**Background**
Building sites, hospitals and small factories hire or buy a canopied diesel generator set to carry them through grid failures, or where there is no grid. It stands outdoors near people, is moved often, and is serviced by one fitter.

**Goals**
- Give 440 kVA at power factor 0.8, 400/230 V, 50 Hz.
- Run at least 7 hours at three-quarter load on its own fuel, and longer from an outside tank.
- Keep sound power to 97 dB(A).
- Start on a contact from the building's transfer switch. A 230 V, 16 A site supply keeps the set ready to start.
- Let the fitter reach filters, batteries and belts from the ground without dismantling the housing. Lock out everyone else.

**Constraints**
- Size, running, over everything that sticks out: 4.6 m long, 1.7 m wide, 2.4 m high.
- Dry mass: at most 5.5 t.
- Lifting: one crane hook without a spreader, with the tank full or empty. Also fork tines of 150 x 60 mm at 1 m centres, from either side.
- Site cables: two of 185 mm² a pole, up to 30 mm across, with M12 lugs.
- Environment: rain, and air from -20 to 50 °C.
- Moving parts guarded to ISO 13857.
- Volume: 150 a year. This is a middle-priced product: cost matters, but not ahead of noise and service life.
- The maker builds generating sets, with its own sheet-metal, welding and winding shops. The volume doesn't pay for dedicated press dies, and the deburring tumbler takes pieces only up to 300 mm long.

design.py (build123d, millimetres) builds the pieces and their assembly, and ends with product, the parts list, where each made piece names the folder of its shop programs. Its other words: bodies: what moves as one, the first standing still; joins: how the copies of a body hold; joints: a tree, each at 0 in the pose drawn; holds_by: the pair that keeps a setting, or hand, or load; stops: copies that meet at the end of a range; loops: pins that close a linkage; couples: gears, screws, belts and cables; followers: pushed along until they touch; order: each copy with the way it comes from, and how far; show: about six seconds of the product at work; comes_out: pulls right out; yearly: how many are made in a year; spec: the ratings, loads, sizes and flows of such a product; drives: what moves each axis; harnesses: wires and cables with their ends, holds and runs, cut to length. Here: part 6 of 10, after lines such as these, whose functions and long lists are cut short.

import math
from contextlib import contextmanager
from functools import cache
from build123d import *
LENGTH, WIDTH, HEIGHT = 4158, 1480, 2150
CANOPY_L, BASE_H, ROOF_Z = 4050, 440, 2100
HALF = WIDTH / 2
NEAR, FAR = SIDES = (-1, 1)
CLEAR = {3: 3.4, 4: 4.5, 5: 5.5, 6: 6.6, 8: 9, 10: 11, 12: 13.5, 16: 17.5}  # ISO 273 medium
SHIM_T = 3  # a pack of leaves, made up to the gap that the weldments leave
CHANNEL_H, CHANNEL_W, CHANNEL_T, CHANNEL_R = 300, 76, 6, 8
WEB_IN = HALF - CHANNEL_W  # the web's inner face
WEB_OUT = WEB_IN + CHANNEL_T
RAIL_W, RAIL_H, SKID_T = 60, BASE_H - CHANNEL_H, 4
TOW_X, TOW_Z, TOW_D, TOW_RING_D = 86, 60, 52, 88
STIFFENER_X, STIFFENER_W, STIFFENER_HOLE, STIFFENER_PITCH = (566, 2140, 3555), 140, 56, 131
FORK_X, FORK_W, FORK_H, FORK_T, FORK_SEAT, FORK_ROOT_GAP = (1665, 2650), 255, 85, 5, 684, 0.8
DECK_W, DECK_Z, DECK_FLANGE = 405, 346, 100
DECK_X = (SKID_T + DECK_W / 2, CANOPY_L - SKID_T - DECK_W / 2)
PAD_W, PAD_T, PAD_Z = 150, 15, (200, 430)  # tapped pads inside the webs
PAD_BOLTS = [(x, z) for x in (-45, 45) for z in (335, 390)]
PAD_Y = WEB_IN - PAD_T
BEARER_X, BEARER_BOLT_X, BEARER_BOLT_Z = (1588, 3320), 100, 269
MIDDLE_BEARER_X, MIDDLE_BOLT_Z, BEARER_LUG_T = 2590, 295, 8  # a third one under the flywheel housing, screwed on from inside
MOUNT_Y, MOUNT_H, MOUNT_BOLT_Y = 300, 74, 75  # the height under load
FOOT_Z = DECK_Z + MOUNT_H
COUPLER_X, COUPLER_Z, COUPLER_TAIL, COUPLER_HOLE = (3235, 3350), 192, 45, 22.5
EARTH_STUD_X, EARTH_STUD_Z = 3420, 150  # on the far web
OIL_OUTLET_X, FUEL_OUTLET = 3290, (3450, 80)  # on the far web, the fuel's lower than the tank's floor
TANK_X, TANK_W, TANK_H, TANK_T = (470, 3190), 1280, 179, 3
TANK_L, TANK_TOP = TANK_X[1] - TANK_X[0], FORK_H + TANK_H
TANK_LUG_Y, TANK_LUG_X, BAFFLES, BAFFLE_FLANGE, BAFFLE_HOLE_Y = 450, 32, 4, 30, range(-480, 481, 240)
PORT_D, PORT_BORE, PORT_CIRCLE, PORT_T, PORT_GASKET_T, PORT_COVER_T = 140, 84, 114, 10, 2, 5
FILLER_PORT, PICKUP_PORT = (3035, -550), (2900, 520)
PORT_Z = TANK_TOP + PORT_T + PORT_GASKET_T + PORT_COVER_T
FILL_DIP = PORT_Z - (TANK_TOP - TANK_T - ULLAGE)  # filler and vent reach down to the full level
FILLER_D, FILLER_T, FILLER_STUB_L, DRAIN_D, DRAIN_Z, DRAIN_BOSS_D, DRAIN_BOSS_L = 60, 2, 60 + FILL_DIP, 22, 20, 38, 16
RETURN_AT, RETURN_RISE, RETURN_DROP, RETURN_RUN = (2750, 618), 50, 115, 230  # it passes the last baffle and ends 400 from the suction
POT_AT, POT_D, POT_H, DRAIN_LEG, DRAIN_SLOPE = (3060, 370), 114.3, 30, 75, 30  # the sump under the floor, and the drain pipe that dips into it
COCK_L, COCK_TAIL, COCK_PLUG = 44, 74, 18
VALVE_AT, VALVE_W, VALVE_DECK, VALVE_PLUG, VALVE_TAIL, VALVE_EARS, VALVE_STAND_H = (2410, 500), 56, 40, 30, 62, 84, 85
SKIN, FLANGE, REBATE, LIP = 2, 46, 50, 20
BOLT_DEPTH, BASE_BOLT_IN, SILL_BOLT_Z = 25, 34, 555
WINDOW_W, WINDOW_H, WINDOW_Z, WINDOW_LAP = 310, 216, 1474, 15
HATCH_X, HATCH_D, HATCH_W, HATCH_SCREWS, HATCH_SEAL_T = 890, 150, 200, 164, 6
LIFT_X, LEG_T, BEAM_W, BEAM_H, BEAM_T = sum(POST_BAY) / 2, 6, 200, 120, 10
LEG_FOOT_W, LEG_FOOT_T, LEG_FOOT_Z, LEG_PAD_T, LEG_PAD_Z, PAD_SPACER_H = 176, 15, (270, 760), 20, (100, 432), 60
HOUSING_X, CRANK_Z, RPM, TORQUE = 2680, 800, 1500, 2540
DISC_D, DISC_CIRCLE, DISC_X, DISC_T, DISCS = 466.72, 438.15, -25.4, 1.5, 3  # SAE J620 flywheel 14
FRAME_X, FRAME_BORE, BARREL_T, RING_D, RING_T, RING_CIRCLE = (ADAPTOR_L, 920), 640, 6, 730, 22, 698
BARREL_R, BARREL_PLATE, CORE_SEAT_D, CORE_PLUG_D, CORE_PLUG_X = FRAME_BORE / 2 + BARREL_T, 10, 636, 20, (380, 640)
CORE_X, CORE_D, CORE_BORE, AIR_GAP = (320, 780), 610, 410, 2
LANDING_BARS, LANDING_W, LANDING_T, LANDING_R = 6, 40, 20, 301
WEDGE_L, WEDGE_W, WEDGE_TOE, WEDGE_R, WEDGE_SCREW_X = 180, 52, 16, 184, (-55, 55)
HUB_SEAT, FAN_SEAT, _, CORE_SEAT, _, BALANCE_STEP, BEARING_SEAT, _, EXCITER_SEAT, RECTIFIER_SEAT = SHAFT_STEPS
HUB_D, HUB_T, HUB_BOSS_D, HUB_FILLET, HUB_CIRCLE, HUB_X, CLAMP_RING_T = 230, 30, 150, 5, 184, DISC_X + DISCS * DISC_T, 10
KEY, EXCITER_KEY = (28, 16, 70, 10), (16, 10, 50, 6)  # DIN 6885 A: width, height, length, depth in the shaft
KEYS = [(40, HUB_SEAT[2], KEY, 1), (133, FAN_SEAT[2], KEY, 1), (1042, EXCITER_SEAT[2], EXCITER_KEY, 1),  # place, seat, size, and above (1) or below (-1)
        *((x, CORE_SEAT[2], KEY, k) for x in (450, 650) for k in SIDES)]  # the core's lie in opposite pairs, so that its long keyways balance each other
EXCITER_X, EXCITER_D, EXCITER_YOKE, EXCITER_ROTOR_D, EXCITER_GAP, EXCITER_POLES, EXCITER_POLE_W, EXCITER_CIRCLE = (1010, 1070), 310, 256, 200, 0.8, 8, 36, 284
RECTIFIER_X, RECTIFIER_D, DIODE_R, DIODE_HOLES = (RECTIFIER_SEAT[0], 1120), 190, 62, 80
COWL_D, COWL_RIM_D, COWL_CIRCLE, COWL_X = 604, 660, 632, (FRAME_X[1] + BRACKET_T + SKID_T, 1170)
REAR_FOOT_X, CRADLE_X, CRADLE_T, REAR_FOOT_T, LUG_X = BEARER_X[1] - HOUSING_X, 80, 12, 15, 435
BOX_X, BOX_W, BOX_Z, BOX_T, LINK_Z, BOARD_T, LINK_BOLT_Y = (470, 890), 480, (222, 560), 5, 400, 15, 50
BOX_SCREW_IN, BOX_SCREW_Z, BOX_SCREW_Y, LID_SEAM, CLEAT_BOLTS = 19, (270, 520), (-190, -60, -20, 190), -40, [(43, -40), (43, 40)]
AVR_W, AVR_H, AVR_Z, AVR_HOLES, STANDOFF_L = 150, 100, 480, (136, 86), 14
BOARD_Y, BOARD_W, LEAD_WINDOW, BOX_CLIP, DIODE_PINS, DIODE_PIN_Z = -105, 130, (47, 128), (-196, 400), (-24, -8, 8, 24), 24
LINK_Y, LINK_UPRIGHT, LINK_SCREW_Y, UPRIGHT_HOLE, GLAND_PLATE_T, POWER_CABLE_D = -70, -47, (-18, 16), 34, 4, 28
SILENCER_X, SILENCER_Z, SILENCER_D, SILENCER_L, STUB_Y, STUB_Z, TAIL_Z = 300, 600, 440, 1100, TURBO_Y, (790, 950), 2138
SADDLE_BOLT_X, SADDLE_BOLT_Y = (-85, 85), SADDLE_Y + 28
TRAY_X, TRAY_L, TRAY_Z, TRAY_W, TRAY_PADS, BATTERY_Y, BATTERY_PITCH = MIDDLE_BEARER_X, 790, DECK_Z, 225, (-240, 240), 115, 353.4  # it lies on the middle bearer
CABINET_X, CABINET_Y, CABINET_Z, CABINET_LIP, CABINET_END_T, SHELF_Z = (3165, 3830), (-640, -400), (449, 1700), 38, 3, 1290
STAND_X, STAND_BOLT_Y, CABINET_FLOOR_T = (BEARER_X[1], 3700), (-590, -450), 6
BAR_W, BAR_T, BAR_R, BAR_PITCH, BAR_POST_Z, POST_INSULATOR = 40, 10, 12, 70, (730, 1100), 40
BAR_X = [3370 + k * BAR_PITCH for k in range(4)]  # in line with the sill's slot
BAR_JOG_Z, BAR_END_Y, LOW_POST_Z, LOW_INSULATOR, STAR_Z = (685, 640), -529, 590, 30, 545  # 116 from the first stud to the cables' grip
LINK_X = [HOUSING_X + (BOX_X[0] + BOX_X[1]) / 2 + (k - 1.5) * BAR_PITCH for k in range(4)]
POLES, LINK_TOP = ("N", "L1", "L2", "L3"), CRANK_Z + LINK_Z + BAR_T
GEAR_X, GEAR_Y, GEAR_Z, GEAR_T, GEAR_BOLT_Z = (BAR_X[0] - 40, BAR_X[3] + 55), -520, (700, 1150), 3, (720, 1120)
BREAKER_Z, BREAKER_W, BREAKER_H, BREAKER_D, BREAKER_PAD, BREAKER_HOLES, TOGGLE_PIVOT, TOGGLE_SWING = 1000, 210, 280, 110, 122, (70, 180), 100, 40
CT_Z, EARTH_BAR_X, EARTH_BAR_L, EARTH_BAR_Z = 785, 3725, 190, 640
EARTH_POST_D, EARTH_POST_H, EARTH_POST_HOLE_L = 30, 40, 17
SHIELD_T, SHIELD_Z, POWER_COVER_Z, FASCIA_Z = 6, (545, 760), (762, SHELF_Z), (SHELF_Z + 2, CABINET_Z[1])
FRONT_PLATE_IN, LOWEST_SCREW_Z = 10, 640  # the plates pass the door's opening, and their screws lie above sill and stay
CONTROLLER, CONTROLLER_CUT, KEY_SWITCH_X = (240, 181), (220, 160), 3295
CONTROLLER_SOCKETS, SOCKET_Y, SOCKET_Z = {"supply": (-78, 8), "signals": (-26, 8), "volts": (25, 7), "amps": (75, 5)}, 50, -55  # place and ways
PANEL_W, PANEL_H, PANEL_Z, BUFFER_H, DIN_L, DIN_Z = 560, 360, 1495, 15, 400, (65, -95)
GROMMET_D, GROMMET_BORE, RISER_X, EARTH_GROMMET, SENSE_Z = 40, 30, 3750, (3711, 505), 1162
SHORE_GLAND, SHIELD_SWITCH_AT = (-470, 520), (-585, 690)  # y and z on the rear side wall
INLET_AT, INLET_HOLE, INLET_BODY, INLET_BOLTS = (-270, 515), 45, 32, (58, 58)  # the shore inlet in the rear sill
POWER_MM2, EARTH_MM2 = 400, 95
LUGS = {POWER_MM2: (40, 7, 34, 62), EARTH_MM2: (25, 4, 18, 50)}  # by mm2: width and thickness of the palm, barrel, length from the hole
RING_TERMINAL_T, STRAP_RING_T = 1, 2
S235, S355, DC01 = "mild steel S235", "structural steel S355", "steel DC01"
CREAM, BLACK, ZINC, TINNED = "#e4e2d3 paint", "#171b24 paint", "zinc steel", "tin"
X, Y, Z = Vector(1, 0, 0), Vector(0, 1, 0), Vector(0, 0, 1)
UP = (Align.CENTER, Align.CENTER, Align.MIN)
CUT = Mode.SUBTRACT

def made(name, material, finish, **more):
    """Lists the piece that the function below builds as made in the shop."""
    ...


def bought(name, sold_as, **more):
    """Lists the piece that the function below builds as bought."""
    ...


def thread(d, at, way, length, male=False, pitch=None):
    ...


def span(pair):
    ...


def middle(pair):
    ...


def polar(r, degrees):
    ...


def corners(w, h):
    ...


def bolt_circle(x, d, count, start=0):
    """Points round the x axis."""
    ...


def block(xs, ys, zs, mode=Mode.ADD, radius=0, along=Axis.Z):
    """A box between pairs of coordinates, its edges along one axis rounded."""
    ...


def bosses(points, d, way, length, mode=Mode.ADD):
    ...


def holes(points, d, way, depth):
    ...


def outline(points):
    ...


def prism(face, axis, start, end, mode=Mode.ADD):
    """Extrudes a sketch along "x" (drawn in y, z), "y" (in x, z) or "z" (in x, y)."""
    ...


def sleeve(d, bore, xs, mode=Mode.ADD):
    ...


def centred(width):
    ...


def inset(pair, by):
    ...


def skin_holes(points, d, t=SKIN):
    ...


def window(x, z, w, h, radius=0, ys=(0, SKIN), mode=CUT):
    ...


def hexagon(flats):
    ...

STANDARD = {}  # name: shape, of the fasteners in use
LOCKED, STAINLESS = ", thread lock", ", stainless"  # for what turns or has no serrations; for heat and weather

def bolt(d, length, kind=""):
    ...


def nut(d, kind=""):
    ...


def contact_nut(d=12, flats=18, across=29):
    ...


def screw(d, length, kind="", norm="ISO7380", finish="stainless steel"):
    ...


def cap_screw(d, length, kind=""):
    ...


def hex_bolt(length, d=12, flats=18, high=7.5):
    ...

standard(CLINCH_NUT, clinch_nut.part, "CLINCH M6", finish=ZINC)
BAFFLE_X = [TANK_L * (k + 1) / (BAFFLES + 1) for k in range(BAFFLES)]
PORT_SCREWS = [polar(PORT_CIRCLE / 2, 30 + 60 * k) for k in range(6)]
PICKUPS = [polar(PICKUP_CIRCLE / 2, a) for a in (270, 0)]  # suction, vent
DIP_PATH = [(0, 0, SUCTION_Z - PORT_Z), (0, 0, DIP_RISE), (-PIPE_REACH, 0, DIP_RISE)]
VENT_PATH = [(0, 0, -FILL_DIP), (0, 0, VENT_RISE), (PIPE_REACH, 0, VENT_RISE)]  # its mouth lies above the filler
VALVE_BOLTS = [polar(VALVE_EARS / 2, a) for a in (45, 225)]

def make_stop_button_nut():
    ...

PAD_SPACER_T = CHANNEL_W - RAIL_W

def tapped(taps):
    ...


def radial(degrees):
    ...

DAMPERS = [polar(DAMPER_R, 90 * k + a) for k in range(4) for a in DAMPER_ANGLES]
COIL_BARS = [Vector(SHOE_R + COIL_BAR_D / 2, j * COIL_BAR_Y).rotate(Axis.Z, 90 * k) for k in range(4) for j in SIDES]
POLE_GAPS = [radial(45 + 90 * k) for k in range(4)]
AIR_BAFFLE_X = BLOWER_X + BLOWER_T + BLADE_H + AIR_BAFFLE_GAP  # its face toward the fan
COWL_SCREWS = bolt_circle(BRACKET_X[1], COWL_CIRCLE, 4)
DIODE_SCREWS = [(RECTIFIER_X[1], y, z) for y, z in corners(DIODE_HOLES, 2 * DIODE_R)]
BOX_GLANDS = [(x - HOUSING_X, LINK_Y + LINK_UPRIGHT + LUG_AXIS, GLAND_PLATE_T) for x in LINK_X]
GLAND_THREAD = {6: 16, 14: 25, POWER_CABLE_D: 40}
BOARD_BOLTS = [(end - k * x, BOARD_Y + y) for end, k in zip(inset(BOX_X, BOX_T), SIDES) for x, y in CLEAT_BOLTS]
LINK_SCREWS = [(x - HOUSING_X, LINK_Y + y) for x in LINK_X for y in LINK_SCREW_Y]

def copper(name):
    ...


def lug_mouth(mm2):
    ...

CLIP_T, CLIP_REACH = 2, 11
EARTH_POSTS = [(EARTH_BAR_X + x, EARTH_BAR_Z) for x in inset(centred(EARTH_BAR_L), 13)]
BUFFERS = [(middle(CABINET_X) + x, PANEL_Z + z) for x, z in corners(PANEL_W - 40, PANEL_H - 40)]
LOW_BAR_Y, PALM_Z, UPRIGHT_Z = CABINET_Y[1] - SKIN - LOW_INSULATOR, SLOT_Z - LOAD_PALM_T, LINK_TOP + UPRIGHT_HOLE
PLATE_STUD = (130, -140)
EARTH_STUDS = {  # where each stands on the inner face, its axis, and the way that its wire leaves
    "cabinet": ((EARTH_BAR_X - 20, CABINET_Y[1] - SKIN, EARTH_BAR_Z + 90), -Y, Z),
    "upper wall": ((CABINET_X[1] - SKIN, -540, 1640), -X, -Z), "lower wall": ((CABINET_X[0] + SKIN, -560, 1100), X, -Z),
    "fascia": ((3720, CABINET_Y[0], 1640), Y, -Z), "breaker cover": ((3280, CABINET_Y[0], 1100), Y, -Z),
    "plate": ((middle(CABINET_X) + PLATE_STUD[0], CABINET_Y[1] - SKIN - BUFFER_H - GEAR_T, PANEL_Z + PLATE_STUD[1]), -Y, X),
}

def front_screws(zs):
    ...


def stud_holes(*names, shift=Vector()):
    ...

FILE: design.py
EARTH_LUG_X, EARTH_SCREW_X = (-48, -14, 48), 17


@copper("Earth bar")
def make_earth_bar():
    with BuildPart() as p:
        block(centred(EARTH_BAR_L), (0, BAR_T), centred(BAR_W))
        skin_holes([(x - EARTH_BAR_X, 0) for x, _ in EARTH_POSTS], CLEAR[8], BAR_T)
        skin_holes([(x, 0) for x in EARTH_LUG_X], CLEAR[12], BAR_T)
        skin_holes([(EARTH_SCREW_X, 0)], 6, BAR_T)
    return p.part


@made("Earth bar post", S235, ZINC)
def make_earth_bar_post():
    """Two carry the earth bar. They stand on masked patches of the cabinet's back, and lead a fault's current from the cabinet into the bar."""
    with BuildPart() as p:
        Cylinder(EARTH_POST_D / 2, EARTH_POST_H, align=UP)
        holes([(0, 0, 0), (0, 0, EARTH_POST_H - EARTH_POST_HOLE_L)], 8, Z, EARTH_POST_HOLE_L)
    return p.part


def insulator(high, deep):
    with BuildPart() as p:
        Cylinder(16, high, align=UP)
        prism(outline([polar(20, 45 * k) for k in range(8)]), "z", 0.3 * high, 0.7 * high)
        holes([(0, 0, 0), (0, 0, high - deep)], 8, Z, deep)
    return p.part


def post_insulator(name, high, deep):
    return bought(name, f"busbar insulator {high} high M8", material="BMC with brass inserts", finish="red plastic", grams=2 * high,
                  threads=[thread(8, (0, 0, 0), Z, deep), thread(8, (0, 0, high), -Z, deep)])


@post_insulator("Busbar insulator", POST_INSULATOR, 14)
def make_busbar_insulator():
    return insulator(POST_INSULATOR, 14)


@post_insulator("Short busbar insulator", LOW_INSULATOR, 11)
def make_short_busbar_insulator():
    return insulator(LOW_INSULATOR, 11)


LOAD_STUD_L, LOAD_STUD_NECK = 40, 8


@bought("Load stud", f"press-in stud M12 x {LOAD_STUD_L} with knurled neck for a 13.5 hole, class 8.8", material="steel, class 8.8", finish=ZINC, grams=50,
        threads=[thread(12, Z * -LOAD_STUD_NECK, -Z, LOAD_STUD_L - LOAD_STUD_NECK, True)])
def make_load_stud():
    """Fast in the bar's palm, and long enough for two lugs under the nut."""
    with BuildPart() as p:
        Cylinder(11, 4, align=UP)
        prism(outline([polar(CLEAR[12] / 2 + 0.05 - 0.5 * (k % 2), 7.5 * k) for k in range(48)]), "z", -LOAD_STUD_NECK, 0)
        bosses([(0, 0, 0)], 12, -Z, LOAD_STUD_L)
    return p.part


@bought("Current transformer", "current transformer 800/5, window 40.5 x 10.5, with bar clamp", material="PC V0 with iron and copper", finish="black plastic", grams=350)
def make_current_transformer():
    with BuildPart() as p:
        block(centred(66), (-36.5, 52.5), (0, 30), radius=5)
        Box(BAR_W + 0.5, BAR_T + 0.5, 30, align=UP, mode=CUT)
        for k in SIDES:  # the clamp's jaws
            block(centred(20), (k * BAR_T / 2, k * BAR_T), (22, 30))
    return p.part


def front_plate(zs, t=SKIN, hole=CLEAR[6]):
    block(inset(CABINET_X, FRONT_PLATE_IN), (0, t), zs, radius=4, along=Axis.Y)
    skin_holes(front_screws(zs), hole, t)


@made("Terminal shield", "PC V0", "clear")
def make_terminal_shield():
    """It laps over the load cables' cleat; wide holes let it grow with heat."""
    with BuildPart() as p:
        front_plate(SHIELD_Z, SHIELD_T, 8)
    return p.part


@made("Breaker cover", DC01, CREAM)
def make_breaker_cover():
    with BuildPart() as p:
        front_plate(POWER_COVER_Z)
        window(BAR_X[2], BREAKER_Z, 113, 113, 1)
        stud_holes("breaker cover", shift=Y * (SKIN - CABINET_Y[0]))
    return p.part


@made("Control fascia", DC01, BLACK)
def make_control_fascia():
    with BuildPart() as p:
        front_plate(FASCIA_Z)
        window(middle(CABINET_X), WINDOW_Z, *CONTROLLER_CUT)
        skin_holes([(KEY_SWITCH_X, WINDOW_Z)], 22.3)  # 22 mm device hole, IEC 60947-5-1
        stud_holes("fascia", shift=Y * (SKIN - CABINET_Y[0]))
    return p.part


CONTROL_UNIT = "generator controller with display, 8-35 V 6 W, 240 x 181, cut-out 220 x 160, with panel clip"


@bought("Controller clip", CONTROL_UNIT, material="PC-ABS V0", finish="dark grey plastic", grams=10)
def make_controller_clip():
    """A ratchet collar, pushed over the case from behind."""
    with BuildPart() as p:
        window(0, 0, *(size + 8 for size in CONTROLLER_CUT), 7, (0, 20), Mode.ADD)
        window(0, 0, *CONTROLLER_CUT, 3, (0, 20))
    return p.part


@bought("Controller", CONTROL_UNIT, material="PC-ABS V0", finish="dark grey plastic", grams=700)
def make_controller():
    with BuildPart() as p:
        window(0, 0, *CONTROLLER, 10, (-9, 0), Mode.ADD)
        window(0, 0, *CONTROLLER_CUT, 3, (0, 42), Mode.ADD)
        for x, ways in CONTROLLER_SOCKETS.values():
            window(x, SOCKET_Z, 5.08 * ways + 2, 9, 0, (0, SOCKET_Y), Mode.ADD)
        window(10, 35, 120, 62, 3, (-9, -8))  # display
        bosses([(38 * k - 95, -9, -58) for k in range(6)], 22, -Y, 1.5)
        bosses([(-85 + x, -9, 35 + z) for x, z in (polar(18, 90 * k) for k in range(4))], 13, -Y, 1.5)
    return p.part


KEY_SWITCH, KEY_BARREL_D = "key selector switch 22 mm, 2 positions, 24 V 10 A", 19


@bought("Key switch", KEY_SWITCH, material="pa6", finish="chrome", grams=70, threads=[thread(22, (0, 0, -0.5), -Z, 12.5, True, 1.5)])
def make_key_switch():
    with BuildPart() as p:
        Cylinder(14.75, 14, align=UP)
        holes([(0, 0, 2)], KEY_BARREL_D + 0.2, Z, 12)
        bosses([(0, 0, 0)], 22, -Z, 13)
        block(centred(12), centred(17), (-45, -13))
    return p.part


@bought("Key switch key", KEY_SWITCH, material="brass", finish="chrome", grams=20)
def make_key_switch_key():
    with BuildPart() as p:
        bosses([(0, 0, 2.1)], KEY_BARREL_D, Z, 12)
        block(centred(2), centred(8), (14, 22))
        block(centred(2), centred(24), (22, 42), radius=7, along=Axis.X)
        holes([(-1, 0, 37)], 5, X, 2)
    return p.part


@bought("Key switch nut", KEY_SWITCH, material="pa6", finish="grey plastic", grams=4, threads=[thread(22, (0, 0, -2), -Z, 6, pitch=1.5)])
def make_key_switch_nut():
    return make_stop_button_nut()


DIN_SCREWS = [(x, z) for z in DIN_Z for x in inset(centred(DIN_L), 12.5)]
PLATE_TIES = {  # the bridges that the looms are tied to: x, z, and the way of the loom
    "top 1": (-185, 165, X), "top 2": (-145, 165, X), "top 3": (-20, 165, X), "left": (-240, 65, Z),
    "mid 1": (-185, -33, X), "mid 2": (-145, -33, X), "mid 3": (-90, -33, X), "mid 4": (-35, -33, X),
    "top 4": (185, 165, X), "right 2": (235, 65, Z), "right 1": (235, -110, Z), "mid 6": (180, -33, X), "mid 5": (120, -33, X),
    "low 1": (-70, -165, X), "low 2": (-200, -165, X),
}


@made("Mounting plate", "galvanised steel DX51D", ZINC)
def make_mounting_plate():
    with BuildPart() as p:
        window(0, 0, PANEL_W, PANEL_H, 5, (0, GEAR_T), Mode.ADD)
        skin_holes([(x - middle(CABINET_X), z - PANEL_Z) for x, z in BUFFERS] + [PLATE_STUD], CLEAR[6], GEAR_T)
        skin_holes(DIN_SCREWS, 5, GEAR_T)
        skin_holes([(x + 6 * k * way.Z, z + 6 * k * way.X) for x, z, way in PLATE_TIES.values() for k in SIDES], 6.5, GEAR_T)
    return p.part


@bought("Plate buffer", "buffer mount 20 x 15 M6, two studs 18 mm", material=ZINC, finish="black", grams=20,
        threads=[thread(6, (0, 0, 0), -Z, 18, True), thread(6, (0, 0, BUFFER_H), Z, 18, True)])
def make_plate_buffer():
    with BuildPart() as p:
        Cylinder(10, BUFFER_H, align=UP)
        bosses([(0, 0, -18)], 6, Z, BUFFER_H + 36)
    return p.part


@bought("DIN rail", "DIN rail 35 x 7.5 x 400, slotted, EN 60715", material=ZINC, finish=ZINC, grams=130)
def make_din_rail():
    side = [(13.5, 0), (13.5, 6.5), (17.5, 6.5), (17.5, 7.5), (12.5, 7.5), (12.5, 1)]
    with BuildPart() as p:
        prism(outline(side + [(-y, z) for y, z in side[::-1]]), "x", *centred(DIN_L))
        with BuildSketch():
            with GridLocations(25, 0, DIN_L // 25, 1):
                SlotOverall(15, 5.3)
        extrude(amount=1, mode=CUT)
    return p.part


RAIL_DEVICES = {  # width, height, depth, height of the nose, depth of the shoulders, terminals a side
    "Sensing breaker": (53.4, 85, 68, 45, 44, 3), "Shore breaker": (35.6, 85, 68, 45, 44, 2), "Control breaker": (17.8, 85, 68, 45, 44, 1),
    "Control relay": (15.8, 90, 76, 60, 50, 2), "Battery charger": (40, 125, 113, 110, 100, 3), "Rail terminal": (6.2, 47.7, 42, 33.4, 31.5, 1),
    "Earth terminal": (6.2, 47.7, 42, 33.4, 31.5, 1), "Rail end clip": (9.5, 45, 30, 30, 20, 0),
}


def device_terminals(name, side):
    """The mouths of the terminals underneath (-1) or on top (1)."""
    wide, high, _, _, shoulder, ways = RAIL_DEVICES[name]
    return [((k + 0.5) * wide / ways - wide / 2, side * high / 2, 0.55 * shoulder + 5.5) for k in range(ways)]


def rail_device(name):
    """Its foot takes an EN 60715 rail whose face is at z = 5.5."""
    wide, high, deep, nose, shoulder, _ = RAIL_DEVICES[name]
    with BuildPart() as p:
        Box(wide, high, shoulder + 5.5, align=UP)
        Box(wide, nose, deep + 5.5, align=UP)
        block(centred(wide), centred(32), (0, 5.5), CUT)
        block(centred(wide), centred(35.2), (4.5 if name == "Rail end clip" else 4.3, 5.5), CUT)
        for k in SIDES:
            for x, y, z in device_terminals(name, k):
                block((x - 2.2, x + 2.2), (y, y - 8 * k), (z - 4, z + 4), CUT)
                holes([(x, y - 3.5 * k, shoulder + 5.5)], 4, -Z, 4)
        if "breaker" in name:
            block(centred(wide - 6), (2, 9), (deep, deep + 15), radius=2)
    return p.part


def on_rail(name, sold_as, grams):
    return bought(name, sold_as, material="PA6-GF30 V0", finish="light grey plastic", grams=grams)


@on_rail("Sensing breaker", "circuit breaker 3-pole C2 400 V", 330)
def make_sensing_breaker():
    return rail_device("Sensing breaker")


@on_rail("Shore breaker", "residual-current circuit breaker 2-pole C10 30 mA 230 V", 220)
def make_shore_breaker():
    return rail_device("Shore breaker")


@on_rail("Control breaker", "circuit breaker 1-pole C10 60 V DC", 110)
def make_control_breaker():
    return rail_device("Control breaker")


@on_rail("Control relay", "interface relay 24 V 16 A with socket", 70)
def make_control_relay():
    return rail_device("Control relay")


@on_rail("Battery charger", "rail battery charger 230 V to 24 V 5 A 120 W", 430)
def make_battery_charger():
    return rail_device("Battery charger")


@on_rail("Rail terminal", "rail terminal 4 mm2 32 A", 8.7)
def make_rail_terminal():
    return rail_device("Rail terminal")


@bought("Earth terminal", "protective earth rail terminal 4 mm2, its metal foot clamped to the rail", material="PA6-GF30 V0", finish="#9ab82a plastic", grams=14)
def make_earth_terminal():
    return rail_device("Earth terminal")


@on_rail("Rail end clip", "screw end clip for 35 mm rail", 10)
def make_rail_end_clip():
    return rail_device("Rail end clip")


GLAND_L, GLAND_SHANK = 26, 10


def gland(cable):
    d = GLAND_THREAD[cable]
    with BuildPart() as p:
        Cylinder(d / 2 + 1, GLAND_L, align=UP)
        fillet(p.edges().sort_by(Axis.Z)[-1], 4)
        for zs in ((0, 5), (10, 20)):
            prism(hexagon(d + 5), "z", *zs)
        bosses([(0, 0, 0)], d, -Z, GLAND_SHANK)
        Hole(cable / 2 + 1)
    return p.part


def gland_nut(d):
    with BuildPart() as p:
        prism(hexagon(d + 6), "z", -SKIN, -SKIN - 6)
        Hole(d / 2)
    return p.part


def nylon(name, sold_as, d, male):
    return bought(name, sold_as, material="PA6", finish="black plastic", grams=d // 2 if male else 3,
                  threads=[thread(d, (0, 0, 0), -Z, GLAND_SHANK, True, 1.5) if male else thread(d, (0, 0, -SKIN), -Z, 6, pitch=1.5)])


@nylon("Cable gland M16", "cable gland M16 x 1.5, IP68", 16, True)
def make_cable_gland_m16():
    return gland(6)


@nylon("Cable gland M25", "cable gland M25 x 1.5, IP68", 25, True)
def make_cable_gland_m25():
    return gland(14)


@nylon("Cable gland M40", "cable gland M40 x 1.5 for 22 to 32 mm, IP68", 40, True)
def make_cable_gland_m40():
    return gland(POWER_CABLE_D)


@nylon("Gland nut M16", "gland lock nut M16 x 1.5", 16, False)
def make_gland_nut_m16():
    return gland_nut(16)


@nylon("Gland nut M25", "gland lock nut M25 x 1.5", 25, False)
def make_gland_nut_m25():
    return gland_nut(25)


@nylon("Gland nut M40", "gland lock nut M40 x 1.5", 40, False)
def make_gland_nut_m40():
    return gland_nut(40)


@bought("Grommet", "rubber grommet, hole 40, bore 30, for 2 mm sheet", material="rubber EPDM", finish="black", grams=9)
def make_grommet():
    with BuildPart() as p:
        sleeve(GROMMET_D + 6, GROMMET_BORE, (-3, SKIN + 3))
        sleeve(GROMMET_D + 6, GROMMET_D, (0, SKIN), CUT)
    return p.part


SIDE_TAPS = [(6, [(k * 22, 0, 0) for k in SIDES], Z, 12)]
INLET_TAPS = [(6, [(x, y, 0) for x, y in corners(*INLET_BOLTS)], Z, 12)]
SHIELD_SWITCH_LEAD = (-40, 0, 30)


@bought("Shore inlet", "CEE panel inlet 16 A 3-pole 230 V, IP44", material="PA6", finish="blue plastic", grams=160, threads=tapped(INLET_TAPS))
def make_shore_inlet():
    """IEC 60309 plug, 16 A, 3 poles: shroud 43.5, pins on 17.5, key and earth underneath."""
    face = 14
    with BuildPart() as p:
        block(centred(75), centred(75), (0, face), radius=8)
        bosses([(0, 0, 0)], INLET_HOLE - 1, -Z, INLET_BODY)
        bosses([Z * face], 43.5, Z, 37)
        block(centred(6), (-25.25, -20), (face + 27, face + 37))
        holes([Z * face], 37.9, Z, 37)
        for angle, d in ((270, 7), (30, 5), (150, 5)):
            bosses([(*polar(8.75, angle), face)], d, Z, 36.5)
        for d, places, way, depth in INLET_TAPS:
            holes(places, d, way, depth)
    return p.part

@bought("Shield switch", "plunger limit switch 1 NC, 24 V 6 A, positive opening", material="PBT-GF30 V0", finish="red plastic", grams=110, threads=tapped(SIDE_TAPS))
def make_shield_switch():
    """The terminal shield holds it open; with the shield off, it trips the main breaker."""
    with BuildPart() as p:
        block(centred(64), centred(30), (0, 52), radius=3)
        bosses([SHIELD_SWITCH_LEAD], 16, X, 10)
        bosses([(0, 0, 45)], 10, X, SHIELD_SWITCH_AT[0] - CABINET_Y[0])  # the plunger, pressed in by 4 of its 6 and drawn as one with the case
        for d, places, way, depth in SIDE_TAPS:
            holes(places, d, way, depth)
    return p.part


# ================================================================ where the copies go, in the order of assembly
AT, BODIES, JOINS, JOINTS, STOPS, LOOPS, FOLLOWERS, ORDER = {}, {"frame": []}, [], [], [], [], [], []
BENCH = [ORDER]  # the lists of steps that are open: the whole machine, and the groups built aside
HOME, SET, CRANE = Location(), Pos(HOUSING_X, 0, CRANK_Z), Z * 2400


def frame(at, x=X, y=Y):
    return Plane(at, x_dir=x, z_dir=x.cross(y)).location


def stand(at, way, x=None):
    return Plane(at, x_dir=x, z_dir=way).location


def wall(side, x=0, z=0, depth=0):
    """On a side wall, y inward and z up."""
    return frame((x, side * (HALF - depth), z), X * -side, Y * -side)


def end_wall(end, y=0, z=0, depth=0):
    """On the front (-1) or rear (1) wall, y inward and z up."""
    return frame((CANOPY_L / 2 + end * (CANOPY_L / 2 - depth), y, z), Y * end, X * -end)


def point(place, *at):
    return (place * Pos(Vector(*at))).position


def heading(place, way):
    return point(place, way) - place.position


def axial(x):
    """For a piece drawn about z, on the crank's axis."""
    return SET * stand((x, 0, 0), X, Y)


def move_in(names, *moves, **more):
    """One step of the order; the moves lead from the copies' place outward."""
    path = [[round(v, 3) + 0 for v in move] for move in moves]
    way = {"from": list(Vector(path[0]).normalized()), "travel": moves[0].length} if len(path) == 1 else {"path": path} if path else {}
    BENCH[-1].append({"put": list(names), **way, **more})


def copies(name, places, body=None):
    places, known = [places] if isinstance(places, Location) else list(places), AT.setdefault(name, [])
    names = [f"{name}-{len(known) + k + 1}" for k in range(len(places))]
    known += places
    if body:
        BODIES.setdefault(body, []).extend(names)
    return names


def join(names, others, how):
    JOINS.extend([a, b, how] for a in names for b in others)


def fit(name, places, *moves, body=None, in_place=None, **joins):
    """Places copies in one step; weld=, glue=, press= or clamp= name what they are joined to."""
    names = copies(name, places, body)
    move_in(names, *moves, **({"in_place": in_place} if in_place else {}))
    for how, others in joins.items():
        join(names, others, how)
    return names


def fasten(name, points, out, *then, on=HOME, body=None, **joins):
    """Bolts, nuts or rivets that bear at the points, their heads toward `out`; both are given in the frame `on`."""
    shank = -STANDARD[name].bounding_box().min.Z
    places = [on * stand(at, out) for at in points]
    return fit(name, places, heading(on, out) * (round(shank) + 3 if shank > 2 else 18), *then, body=body, **joins)


def bolt_through(d, length, points, out, grip, *then, on=HOME, kind=""):
    fasten(bolt(d, length, kind), points, out, *then, on=on)
    fit(nut(d, kind), [on * stand(Vector(at) - out * grip, -out) for at in points], heading(on, -out) * max(18, length - grip + 2), *then)


@contextmanager
def group(name, *moves):
    """What is fitted inside is built aside, and then brought to its place as one."""
    BENCH.append([])
    yield
    steps = BENCH.pop()
    BENCH[-1].append({"group": name, "steps": steps})
    move_in([f"@{name}"], *moves)


def side_name(side):
    return "near" if side == NEAR else "far"


def pad_bolts(side, x, t, *then, places=PAD_BOLTS):
    fasten(bolt(12, 5 * math.ceil((t + PAD_T) / 5)), [(u, t, z) for u, z in places], Y, *then, on=wall(side, x, depth=HALF - PAD_Y))


HOLDS = {}  # what grips the hoses and cables, by name


def fit_clip(name, d, at, *then, size=6):
    clip, = fit(f"P-clip {d}", at, heading(at, Z) * 30, *then)
    fasten(bolt(size, 2 * size), [(0, 0, CLIP_T)], Z, *then, on=at)
    HOLDS[name] = {"by": clip, "at": point(at, 0, d / 2 + CLIP_REACH, d / 2 + CLIP_T), "along": heading(at, X)}


LUG_ENDS = {}  # where the heavy cables leave their lugs, by name


def fit_lug(name, mm2, at, up, out, *moves):
    """Lays a lug on the face at `at`, and gives the point on its palm for nut or bolt."""
    place = stand(at, up, out)
    lug, = fit("Power lug" if mm2 == POWER_MM2 else "Earth lug", place, *(moves or [up * 32]))
    LUG_ENDS[name] = {"on": lug, "by": "lead", "at": point(place, lug_mouth(mm2)), "out": out}
    return Vector(at) + up * LUGS[mm2][1]


def fit_power_glands(where, plate, places):
    """In a gland plate that lies level."""
    seats = [plate * Pos(at) * Rot(0, 0, 30) for at in places]
    grips = fit("Cable gland M40", seats, Z * 50)
    fit("Gland nut M40", [at * Pos(0, 0, SKIN - GLAND_PLATE_T) for at in seats], Z * -50)
    for pole, grip, at in zip(POLES, grips, seats):
        HOLDS[f"{pole} {where} gland"] = {"by": grip, "at": point(at, 0, 0, (GLAND_L - GLAND_SHANK) / 2), "along": Z}


def fit_earth_stud(name, *then, t=SKIN):
    """The serrated bolt and first nut bite into bare metal; the ring terminal lies under the second nut."""
    at, way, _ = EARTH_STUDS[name]
    fasten(bolt(6, 16), [Vector(at) - way * t], -way)
    for depth in (0, 6 + RING_TERMINAL_T):
        fasten(nut(6), [Vector(at) + way * depth], way, *then)


def middle_seat(side, depth=0):
    """The middle bearer's plates and shims stand on their heads, so that they lie on the web."""
    return wall(side, MIDDLE_BEARER_X, MIDDLE_BOLT_Z + BEARER_BOLT_Z, CHANNEL_W + depth) * Rot(0, 180, 0)


def fit_skid():
    channel = {NEAR: fit("Skid channel near", HOME)}
    supports = fit("Tank support", [frame((x, 0, FORK_H), X * -k, Y * -k) for x, k in zip(TANK_X, SIDES)], Y * 300, weld=channel[NEAR])
    channel[FAR] = fit("Skid channel far", HOME, Y * 300, weld=supports)
    both = channel[NEAR] + channel[FAR]
    for x in FORK_X:
        tunnel = fit("Fork tunnel", Pos(x, 0, FORK_H), Y * -1600, weld=both)
        fit("Fork tunnel floor", Pos(x, 0, 0), Z * -100, weld=tunnel)
    pads = {NEAR: [HATCH_X, *(TRAY_X + x for x in TRAY_PADS)], FAR: [HATCH_X]}
    for k in SIDES:
        fit("Tow ring", [stand((x, k * WEB_OUT, TOW_Z), Y * k) for x in (TOW_X, CANOPY_L - TOW_X)], Y * k * 200, weld=channel[k])
        fit("Skid stiffener", [wall(k, x, CHANNEL_H / 2) for x in STIFFENER_X], Y * k * 200, weld=channel[k])
        fit("Skid pad", [wall(k, x, depth=CHANNEL_W) for x in pads[k]], CRANE, weld=channel[k])
        fit("Bearer end plate", middle_seat(k), CRANE, weld=channel[k])
    rails = fit("Skid rail", Pos(0, -HALF, 0), CRANE, weld=channel[NEAR]) + fit("Skid rail far", Pos(0, HALF, 0), CRANE, weld=channel[FAR])
    for k, rail in zip(SIDES, rails):
        fit("Rail strip", Pos(0, k * (HALF - BOLT_DEPTH), BASE_H - SKID_T), X * LENGTH, weld=[rail])
        spacer = fit("Pad spacer", wall(k, LIFT_X, LEG_PAD_Z[1] - PAD_SPACER_H / 2, RAIL_W + PAD_SPACER_T / 2), CRANE, weld=[rail])
        fit("Lifting pad", wall(k, LIFT_X, depth=CHANNEL_W), CRANE, weld=channel[k] + spacer)
    front_deck = fit("Front deck", Pos(DECK_X[0], 0, DECK_Z), CRANE, weld=rails)
    fit("Deck strip", [Pos(SILENCER_X, k * SADDLE_BOLT_Y, DECK_Z - SKID_T) for k in SIDES], Z * -200, X * -600, weld=front_deck)
    rear_deck = fit("Rear deck", Pos(DECK_X[1], 0, DECK_Z), CRANE, weld=rails)
    fit("Cabinet stand", Pos(STAND_X[1], 0, DECK_Z), CRANE, weld=rear_deck)
    fit("Drip tray", HOME, CRANE, weld=both + supports[1:] + rear_deck)
    for end, x in zip(SIDES, (0, CANOPY_L)):
        plate = fit("Skid end plate", end_wall(end), X * end * 300, weld=both + rails)
        fit("End ledge", end_wall(end), CRANE, weld=plate)
        for k in SIDES:
            fit("Nose strap", frame((x, k * (HALF - CHANNEL_W / 2), 0), X * -end, Y * -end), X * end * 300, weld=channel[k] + plate)
    for name, x, z, k in (("Fuel return", COUPLER_X[0], COUPLER_Z, NEAR), ("Fuel supply", COUPLER_X[1], COUPLER_Z, NEAR),
                          ("Drain", OIL_OUTLET_X, COUPLER_Z, FAR), ("Drain", *FUEL_OUTLET, FAR)):
        fit(f"{name} coupler", stand((x, k * WEB_OUT, z), Y * k), Y * k * 200)
        fit("Coupler nut", stand((x, k * WEB_IN, z), Y * -k), Y * k * -60, CRANE)
    fasten(bolt(12, 45, STAINLESS), [fit_lug("skid", EARTH_MM2, (EARTH_STUD_X, WEB_IN, EARTH_STUD_Z), -Y, Vector(1, 0, 1).normalized())], -Y)
    fasten(nut(12, STAINLESS), [(EARTH_STUD_X, WEB_OUT, EARTH_STUD_Z)], Y)  # the free thread takes the site's earth lug


FUEL_VALVE_AT = Pos(*VALVE_AT, TANK_TOP + VALVE_STAND_H)
DRAIN_AT = Vector(TANK_X[1], POT_AT[1], FORK_H + DRAIN_Z)
COCK_AT = stand(DRAIN_AT + X * DRAIN_BOSS_L, X, Y)


def fit_tank():
    at = Pos(TANK_X[0], 0, FORK_H)
    with group("fuel tank", CRANE):
        shell = fit("Tank shell", at)
        baffles = fit("Tank baffle", [at * frame((x, 0, 0), -Y, X) for x in BAFFLE_X], CRANE, weld=shell)
        front = fit("Tank front end", at, CRANE, weld=shell)
        fit("Tank sump", Pos(*POT_AT, FORK_H), Z * -100, weld=shell)
        with group("tank rear end", CRANE):
            rear = fit("Tank rear end", at * Pos(TANK_L - TANK_T, 0, 0), weld=shell)
            fit("Drain pipe", Pos(DRAIN_AT), X * -100, weld=rear)
        for x, k, plate in zip(TANK_X, SIDES, (front, rear)):
            fit("Tank lug", [frame((x, j * TANK_LUG_Y, FORK_H), X * -k, Y * -k) for j in SIDES], X * k * 200, weld=plate)
        fit("Drain boss", stand(DRAIN_AT, X), X * 200, weld=rear)
        with group("tank lid", CRANE):
            lid = fit("Tank lid", at * Pos(0, 0, TANK_H - TANK_T), weld=shell + front + rear + baffles)
            tube = fit("Return pipe", Pos(*RETURN_AT, TANK_TOP), Z * -100, weld=lid)
            fit("Tank pipe bead", stand((*RETURN_AT, TANK_TOP + RETURN_RISE), -Z), CRANE, weld=tube)
        fit("Tank port ring", [Pos(*port, TANK_TOP) for port in (FILLER_PORT, PICKUP_PORT)], CRANE, weld=lid)
        fit("Fuel valve stand", FUEL_VALVE_AT, CRANE, weld=lid)
        fit("Hose rail", [frame((2150, y, TANK_TOP), -Y, X) for y in (310, 50)], CRANE, weld=lid)  # to the engine
        fit("Hose rail", [Pos(2840, y, TANK_TOP) for y in (60, -100)], CRANE, weld=lid)  # to the couplers, oil drain
        fit("Sender rail", [frame((x, y, TANK_TOP), -Y, X) for x, y in ((3000, 400), (3090, -190))], CRANE, weld=lid)
        move_in(copies("Drain cock body", COCK_AT) + copies("Drain cock handle", COCK_AT * Pos(0, 0, COCK_L / 2), "drain cock"), X * 200)
        fit("Tank port gasket", [Pos(*port, TANK_TOP + PORT_T) for port in (FILLER_PORT, PICKUP_PORT)], CRANE)
        with group("filler port", CRANE):
            cover = fit("Filler flange", Pos(*FILLER_PORT, PORT_Z - PORT_COVER_T))
            fit("Filler stub", Pos(*FILLER_PORT, PORT_Z - FILL_DIP), CRANE, weld=cover)
        with group("pickup", CRANE):
            cover = fit("Pickup flange", Pos(*PICKUP_PORT, PORT_Z - PORT_COVER_T))
            dip, vent = [Pos(*PICKUP_PORT, PORT_Z) * Pos(x, y) for x, y in PICKUPS]
            tubes = fit("Dip pipe", dip, CRANE, solder=cover)  # torch brazed
            tubes += fit("Vent pipe", vent, CRANE, solder=cover)
            for tube, at, (*_, mouth), way in zip(tubes, (dip, vent), (DIP_PATH, VENT_PATH), (X, -X)):
                fit("Tank pipe bead", at * stand(mouth, way), way * -10, CRANE, weld=[tube])
            fit("Suction strainer", dip * Pos(DIP_PATH[0]), Z * -60, press=tubes[:1])
        fit("Level sender", Pos(*PICKUP_PORT, PORT_Z), CRANE)
        move_in(copies("Fuel valve body", FUEL_VALVE_AT) + copies("Fuel valve lever", FUEL_VALVE_AT, "fuel valve"), CRANE)
        fasten(bolt(8, 20), [(x, y, 5) for x, y in VALVE_BOLTS], Z, on=FUEL_VALVE_AT)
        fit(nut(8), [FUEL_VALVE_AT * stand((x, y, -SKID_T), -Z) for x, y in VALVE_BOLTS], Z * -14, Y * 200)
        for port in (FILLER_PORT, PICKUP_PORT):
            for k in SIDES:
                fasten(bolt(6, 16), [(x, y, 0) for x, y in PORT_SCREWS if k * y > 0], Z, Y * k * 80, on=Pos(*port, PORT_Z))
    fasten(bolt(10, 25, LOCKED), [(x + k * TANK_LUG_X, j * TANK_LUG_Y, FORK_H + FORK_T) for x, k in zip(TANK_X, SIDES) for j in SIDES], Z)


def fit_mount(x, side):
    move_in([copy for part in ("Mount base", "Mount rubber", "Mount cap") for copy in copies(part, Pos(x, side * MOUNT_Y, DECK_Z))], CRANE)
    fasten(bolt(12, 20), [(x, side * MOUNT_Y + j * MOUNT_BOLT_Y, DECK_Z + 6) for j in SIDES], Z)


def fit_bearers():
    for name, x in zip(("engine bearer", "alternator bearer"), BEARER_X):
        with group(name, CRANE):
            beam = fit("Engine bearer", Pos(x, 0, DECK_Z))
            for k in SIDES:
                fit("Bearer end plate", wall(k, x, depth=CHANNEL_W + SHIM_T), Y * k * 100, weld=beam)
            if x in STAND_X:
                fit("Cabinet stand", Pos(x, 0, DECK_Z), CRANE, weld=beam)
        for k in SIDES:
            fit("Bearer shim", wall(k, x, depth=CHANNEL_W), CRANE)
            fasten(hex_bolt(25), [(x + j * BEARER_BOLT_X, k * WEB_OUT, BEARER_BOLT_Z) for j in SIDES], Y * k)
            fit_mount(x, k)
    seats = {k: [Vector(MIDDLE_BEARER_X + j * BEARER_BOLT_X, k * (PAD_Y - SHIM_T - BEARER_LUG_T), MIDDLE_BOLT_Z) for j in SIDES] for k in SIDES}
    with group("middle bearer", CRANE):
        beam = fit("Engine bearer", Pos(MIDDLE_BEARER_X, 0, DECK_Z))
        for k in SIDES:
            fit("Bearer lug", [stand(at, Y * k, X * j) for at, j in zip(seats[k], SIDES)], Y * k * 100, weld=beam)
        fit("Hose rail", frame((MIDDLE_BEARER_X, 150, DECK_Z), -Y, X), CRANE, weld=beam)
    for k in SIDES:
        fit("Bearer shim", middle_seat(k, PAD_T), CRANE)
        fasten(cap_screw(12, 25, LOCKED), seats[k], Y * -k, CRANE)
        fit_mount(MIDDLE_BEARER_X, k)
        fit("Mount shim", Pos(MIDDLE_BEARER_X, k * MOUNT_Y, FOOT_Z), CRANE)


def fit_stator():
    barrel = fit("Stator barrel", SET)
    fit("Stator ring", axial(FRAME_X[0]), X * -200, weld=barrel)
    fit("Stator ring", SET * stand((FRAME_X[1], 0, 0), -X, Y), X * 200, weld=barrel)
    cradles = fit("Cradle", [SET * Pos(REAR_FOOT_X + k * CRADLE_X, 0, 0) for k in SIDES], Z * -400, weld=barrel)
    fit("Alternator foot", [Pos(BEARER_X[1], k * MOUNT_Y, FOOT_Z) for k in SIDES], Z * -200, weld=cradles)
    fit("Loom rail", SET * stand(X * (FRAME_X[0] + 38) + radial(150) * BARREL_R, radial(150), X), Y * -300, weld=barrel)
    fit("Alternator lug", SET * Pos(LUG_X, 0, 0), CRANE, weld=barrel)
    for name, x, k in zip(("Terminal box front", "Terminal box back"), BOX_X, SIDES):
        end = fit(name, SET * frame((x, 0, 0), Y * k, X * -k), CRANE, weld=barrel)
        fit("Terminal board cleat", SET * frame((x - k * BOX_T, BOARD_Y, LINK_Z - BOARD_T), X * -k, Y * -k), X * -k * 60, CRANE, weld=end)
    with group("wound stator", X * -900):
        core = fit("Stator core", SET)
        fit("Landing bar", [SET * Rot(360 * k / LANDING_BARS - 90, 0, 0) for k in range(LANDING_BARS)], X * -500, weld=core + barrel)
        fit("Stator winding", SET, in_place="wound", glue=core)
    fit("Air baffle", axial(AIR_BAFFLE_X), X * -200, weld=barrel)


def fit_rotor():
    """Wound, impregnated and complete, it is balanced in two planes to G2.5, 8 kg mm at 1500 rpm, by locked screws and washers in fan and balance ring."""
    shaft = fit("Rotor shaft", SET, body="crank")
    for x, d, key, k in KEYS:
        fit("Shaft key" if key == KEY else "Exciter key", SET * stand((x, 0, k * d / 2), Z * k, X), Z * k * 100, body="crank", press=shaft)
    with group("pole stack", X * 900):
        core = fit("Rotor core", SET, body="crank", press=shaft)
        plates = [fit("Damper plate", SET * stand((x, 0, 0), X * k, Y), X * k * 100, body="crank")[0] for x, k in zip(CORE_X, SIDES)]
        fit("Damper bar", [axial(middle(CORE_X)) * Pos(at) for at in DAMPERS], X * 500, body="crank", weld=plates)  # TIG, with the stack in the press
        fit("Coil support bar", [axial(middle(CORE_X)) * Pos(at) for at in COIL_BARS], X * 600, body="crank", glue=core)
    for k in range(4):
        fit("Field coil", SET * Rot(90 * k, 0, 0), in_place="wound", body="crank", glue=core)
    for out in POLE_GAPS:
        at = SET * stand((middle(CORE_X), 0, 0), out, X)
        fit("Coil wedge", at, out * 100, body="crank")
        fasten(bolt(8, 90, LOCKED), [(x, 0, WEDGE_R) for x in WEDGE_SCREW_X], Z, on=at, body="crank")
    fit("Balance ring", SET, X * 300, body="crank", press=shaft)
    fit("Alternator fan", SET, X * -300, body="crank", press=shaft)
    fit("Drive hub", SET, X * -200, body="crank", press=shaft)
    for k in reversed(range(DISCS)):
        fit("Drive disc", axial(DISC_X + k * DISC_T), X * -100, body="crank")
    fit("Disc clamp ring", axial(DISC_X - CLAMP_RING_T), X * -100, body="crank")
    fasten(cap_screw(16, 40, LOCKED), bolt_circle(DISC_X - CLAMP_RING_T, HUB_CIRCLE, 8, 22.5), -X, on=SET, body="crank")
    inner = copies("Rotor bearing inner ring", axial(BEARING_SEAT[0]), "crank")
    move_in(inner + copies("Rotor bearing outer ring", axial(BEARING_SEAT[0])), X * 300)
    join(inner, shaft, "press")


def fit_exciter():
    with group("exciter field", X * 300):
        core = fit("Exciter stator core", SET)
        fit("Exciter field coil", [SET * Rot(k * 360 / EXCITER_POLES, 0, 0) for k in range(EXCITER_POLES)], in_place="wound", glue=core)
    fasten(cap_screw(8, 80, LOCKED), bolt_circle(EXCITER_X[1], EXCITER_CIRCLE, 4), X, on=SET)
    with group("exciter armature", X * 300):
        core = fit("Exciter rotor core", SET, body="crank", press=["Rotor shaft-1"])
        fit("Exciter rotor winding", SET, in_place="wound", body="crank", glue=core)
    fit("Exciter spacer", axial(EXCITER_X[1]), X * 200, body="crank")
    fit("Rectifier disc", SET, X * 200, body="crank", press=["Rotor shaft-1"])
    fit("Rectifier circlip", axial(RECTIFIER_X[1]), X * 100, body="crank", snap=["Rotor shaft-1"])
    fit("Diode module", [axial(RECTIFIER_X[1]) * Rot(0, 0, a) * Pos(0, DIODE_R) for a in (0, 180)], X * 200, body="crank")
    fasten(cap_screw(6, 16, LOCKED), [Vector(at) + X * 6 for at in DIODE_SCREWS], X, on=SET, body="crank")
    with group("cowl", X * 400):
        ring = fit("Cowl flange", axial(COWL_X[0] - SKID_T))
        drum = fit("Cowl drum", SET, X * 100, weld=ring)
        fit("Cowl lug", [SET * Pos(X * COWL_X[1]) * Rot(45 + 90 * k, 0, 0) for k in range(4)], X * 100, weld=drum)
    fasten(bolt(6, 16), [Vector(at) + X * SKID_T for at in COWL_SCREWS], X, on=SET)
    fit("Cowl grille", axial(COWL_X[1]), X * 10, CRANE)
    fasten(bolt(6, 12), bolt_circle(COWL_X[1] + SKIN, COWL_CIRCLE, 4, 45), X, on=SET)


def fit_terminal_box():
    with group("terminal board", CRANE):
        fit("Terminal board", SET * Pos(0, 0, LINK_Z))
        fit("Terminal link", [Pos(x, LINK_Y, CRANK_Z + LINK_Z) for x in LINK_X], Z * 100)
        fasten(bolt(8, 30), [(x, y, LINK_Z - BOARD_T) for x, y in LINK_SCREWS], -Z, on=SET)
        for way, y, z, up, out in (("in", LINK_Y + LINK_BOLT_Y, LINK_TOP, Z, Y), ("out", LINK_Y + LINK_UPRIGHT, UPRIGHT_Z, Y, Z)):
            fasten(bolt(12, 35), [Vector(x, y, z) - up * BAR_T for x in LINK_X], -up)
            fasten(contact_nut(), [fit_lug(f"{pole} {way}", POWER_MM2, (x, y, z), up, out) for pole, x in zip(POLES, LINK_X)], up)
        fasten(screw(6, 10, LOCKED), [(x, LINK_Y, LINK_TOP + RING_TERMINAL_T) for x in LINK_X[::3]], Z)
    fasten(bolt(8, 30), [(x, y, LINK_Z) for x, y in BOARD_BOLTS], Z, on=SET)
    board = SET * stand((BOX_X[1], 0, AVR_Z), -X, -Y)
    fit("Board standoff", [board * Pos(x, y) for x, y in corners(*AVR_HOLES)], X * 400, press=["Terminal box back-1"])
    fit("Regulator board", board * Pos(0, 0, STANDOFF_L), X * -40, CRANE)
    fasten(screw(4, 8, LOCKED), [(x, y, STANDOFF_L + 1.6) for x, y in corners(*AVR_HOLES)], Z, X * -40, on=board)
    fit_clip("terminal box", 6, SET * stand((BOX_X[1] - BOX_T, *BOX_CLIP), -X, Z), X * -10, CRANE, size=5)
    for k in SIDES:
        side = wall(k, HOUSING_X + middle(BOX_X), CRANK_Z, HALF - BOX_W / 2 - SKIN)
        fit("Terminal box side", side, Y * k * 300)
        fasten(bolt(5, 10), [(x, 0, z) for x in inset(centred(span(BOX_X)), BOX_SCREW_IN) for z in BOX_SCREW_Z], -Y, on=side)
    top = SET * Pos(0, 0, BOX_Z[1])
    with group("terminal box glands", CRANE):
        fit("Terminal box gland plate", top)
        fit_power_glands("box", top, BOX_GLANDS)
    fit("Terminal box lid", top, CRANE)
    fasten(bolt(5, 10), [(x, y, SKIN if y > LID_SEAM else GLAND_PLATE_T) for x in inset(BOX_X, BOX_SCREW_IN) for y in BOX_SCREW_Y], Z, on=top)
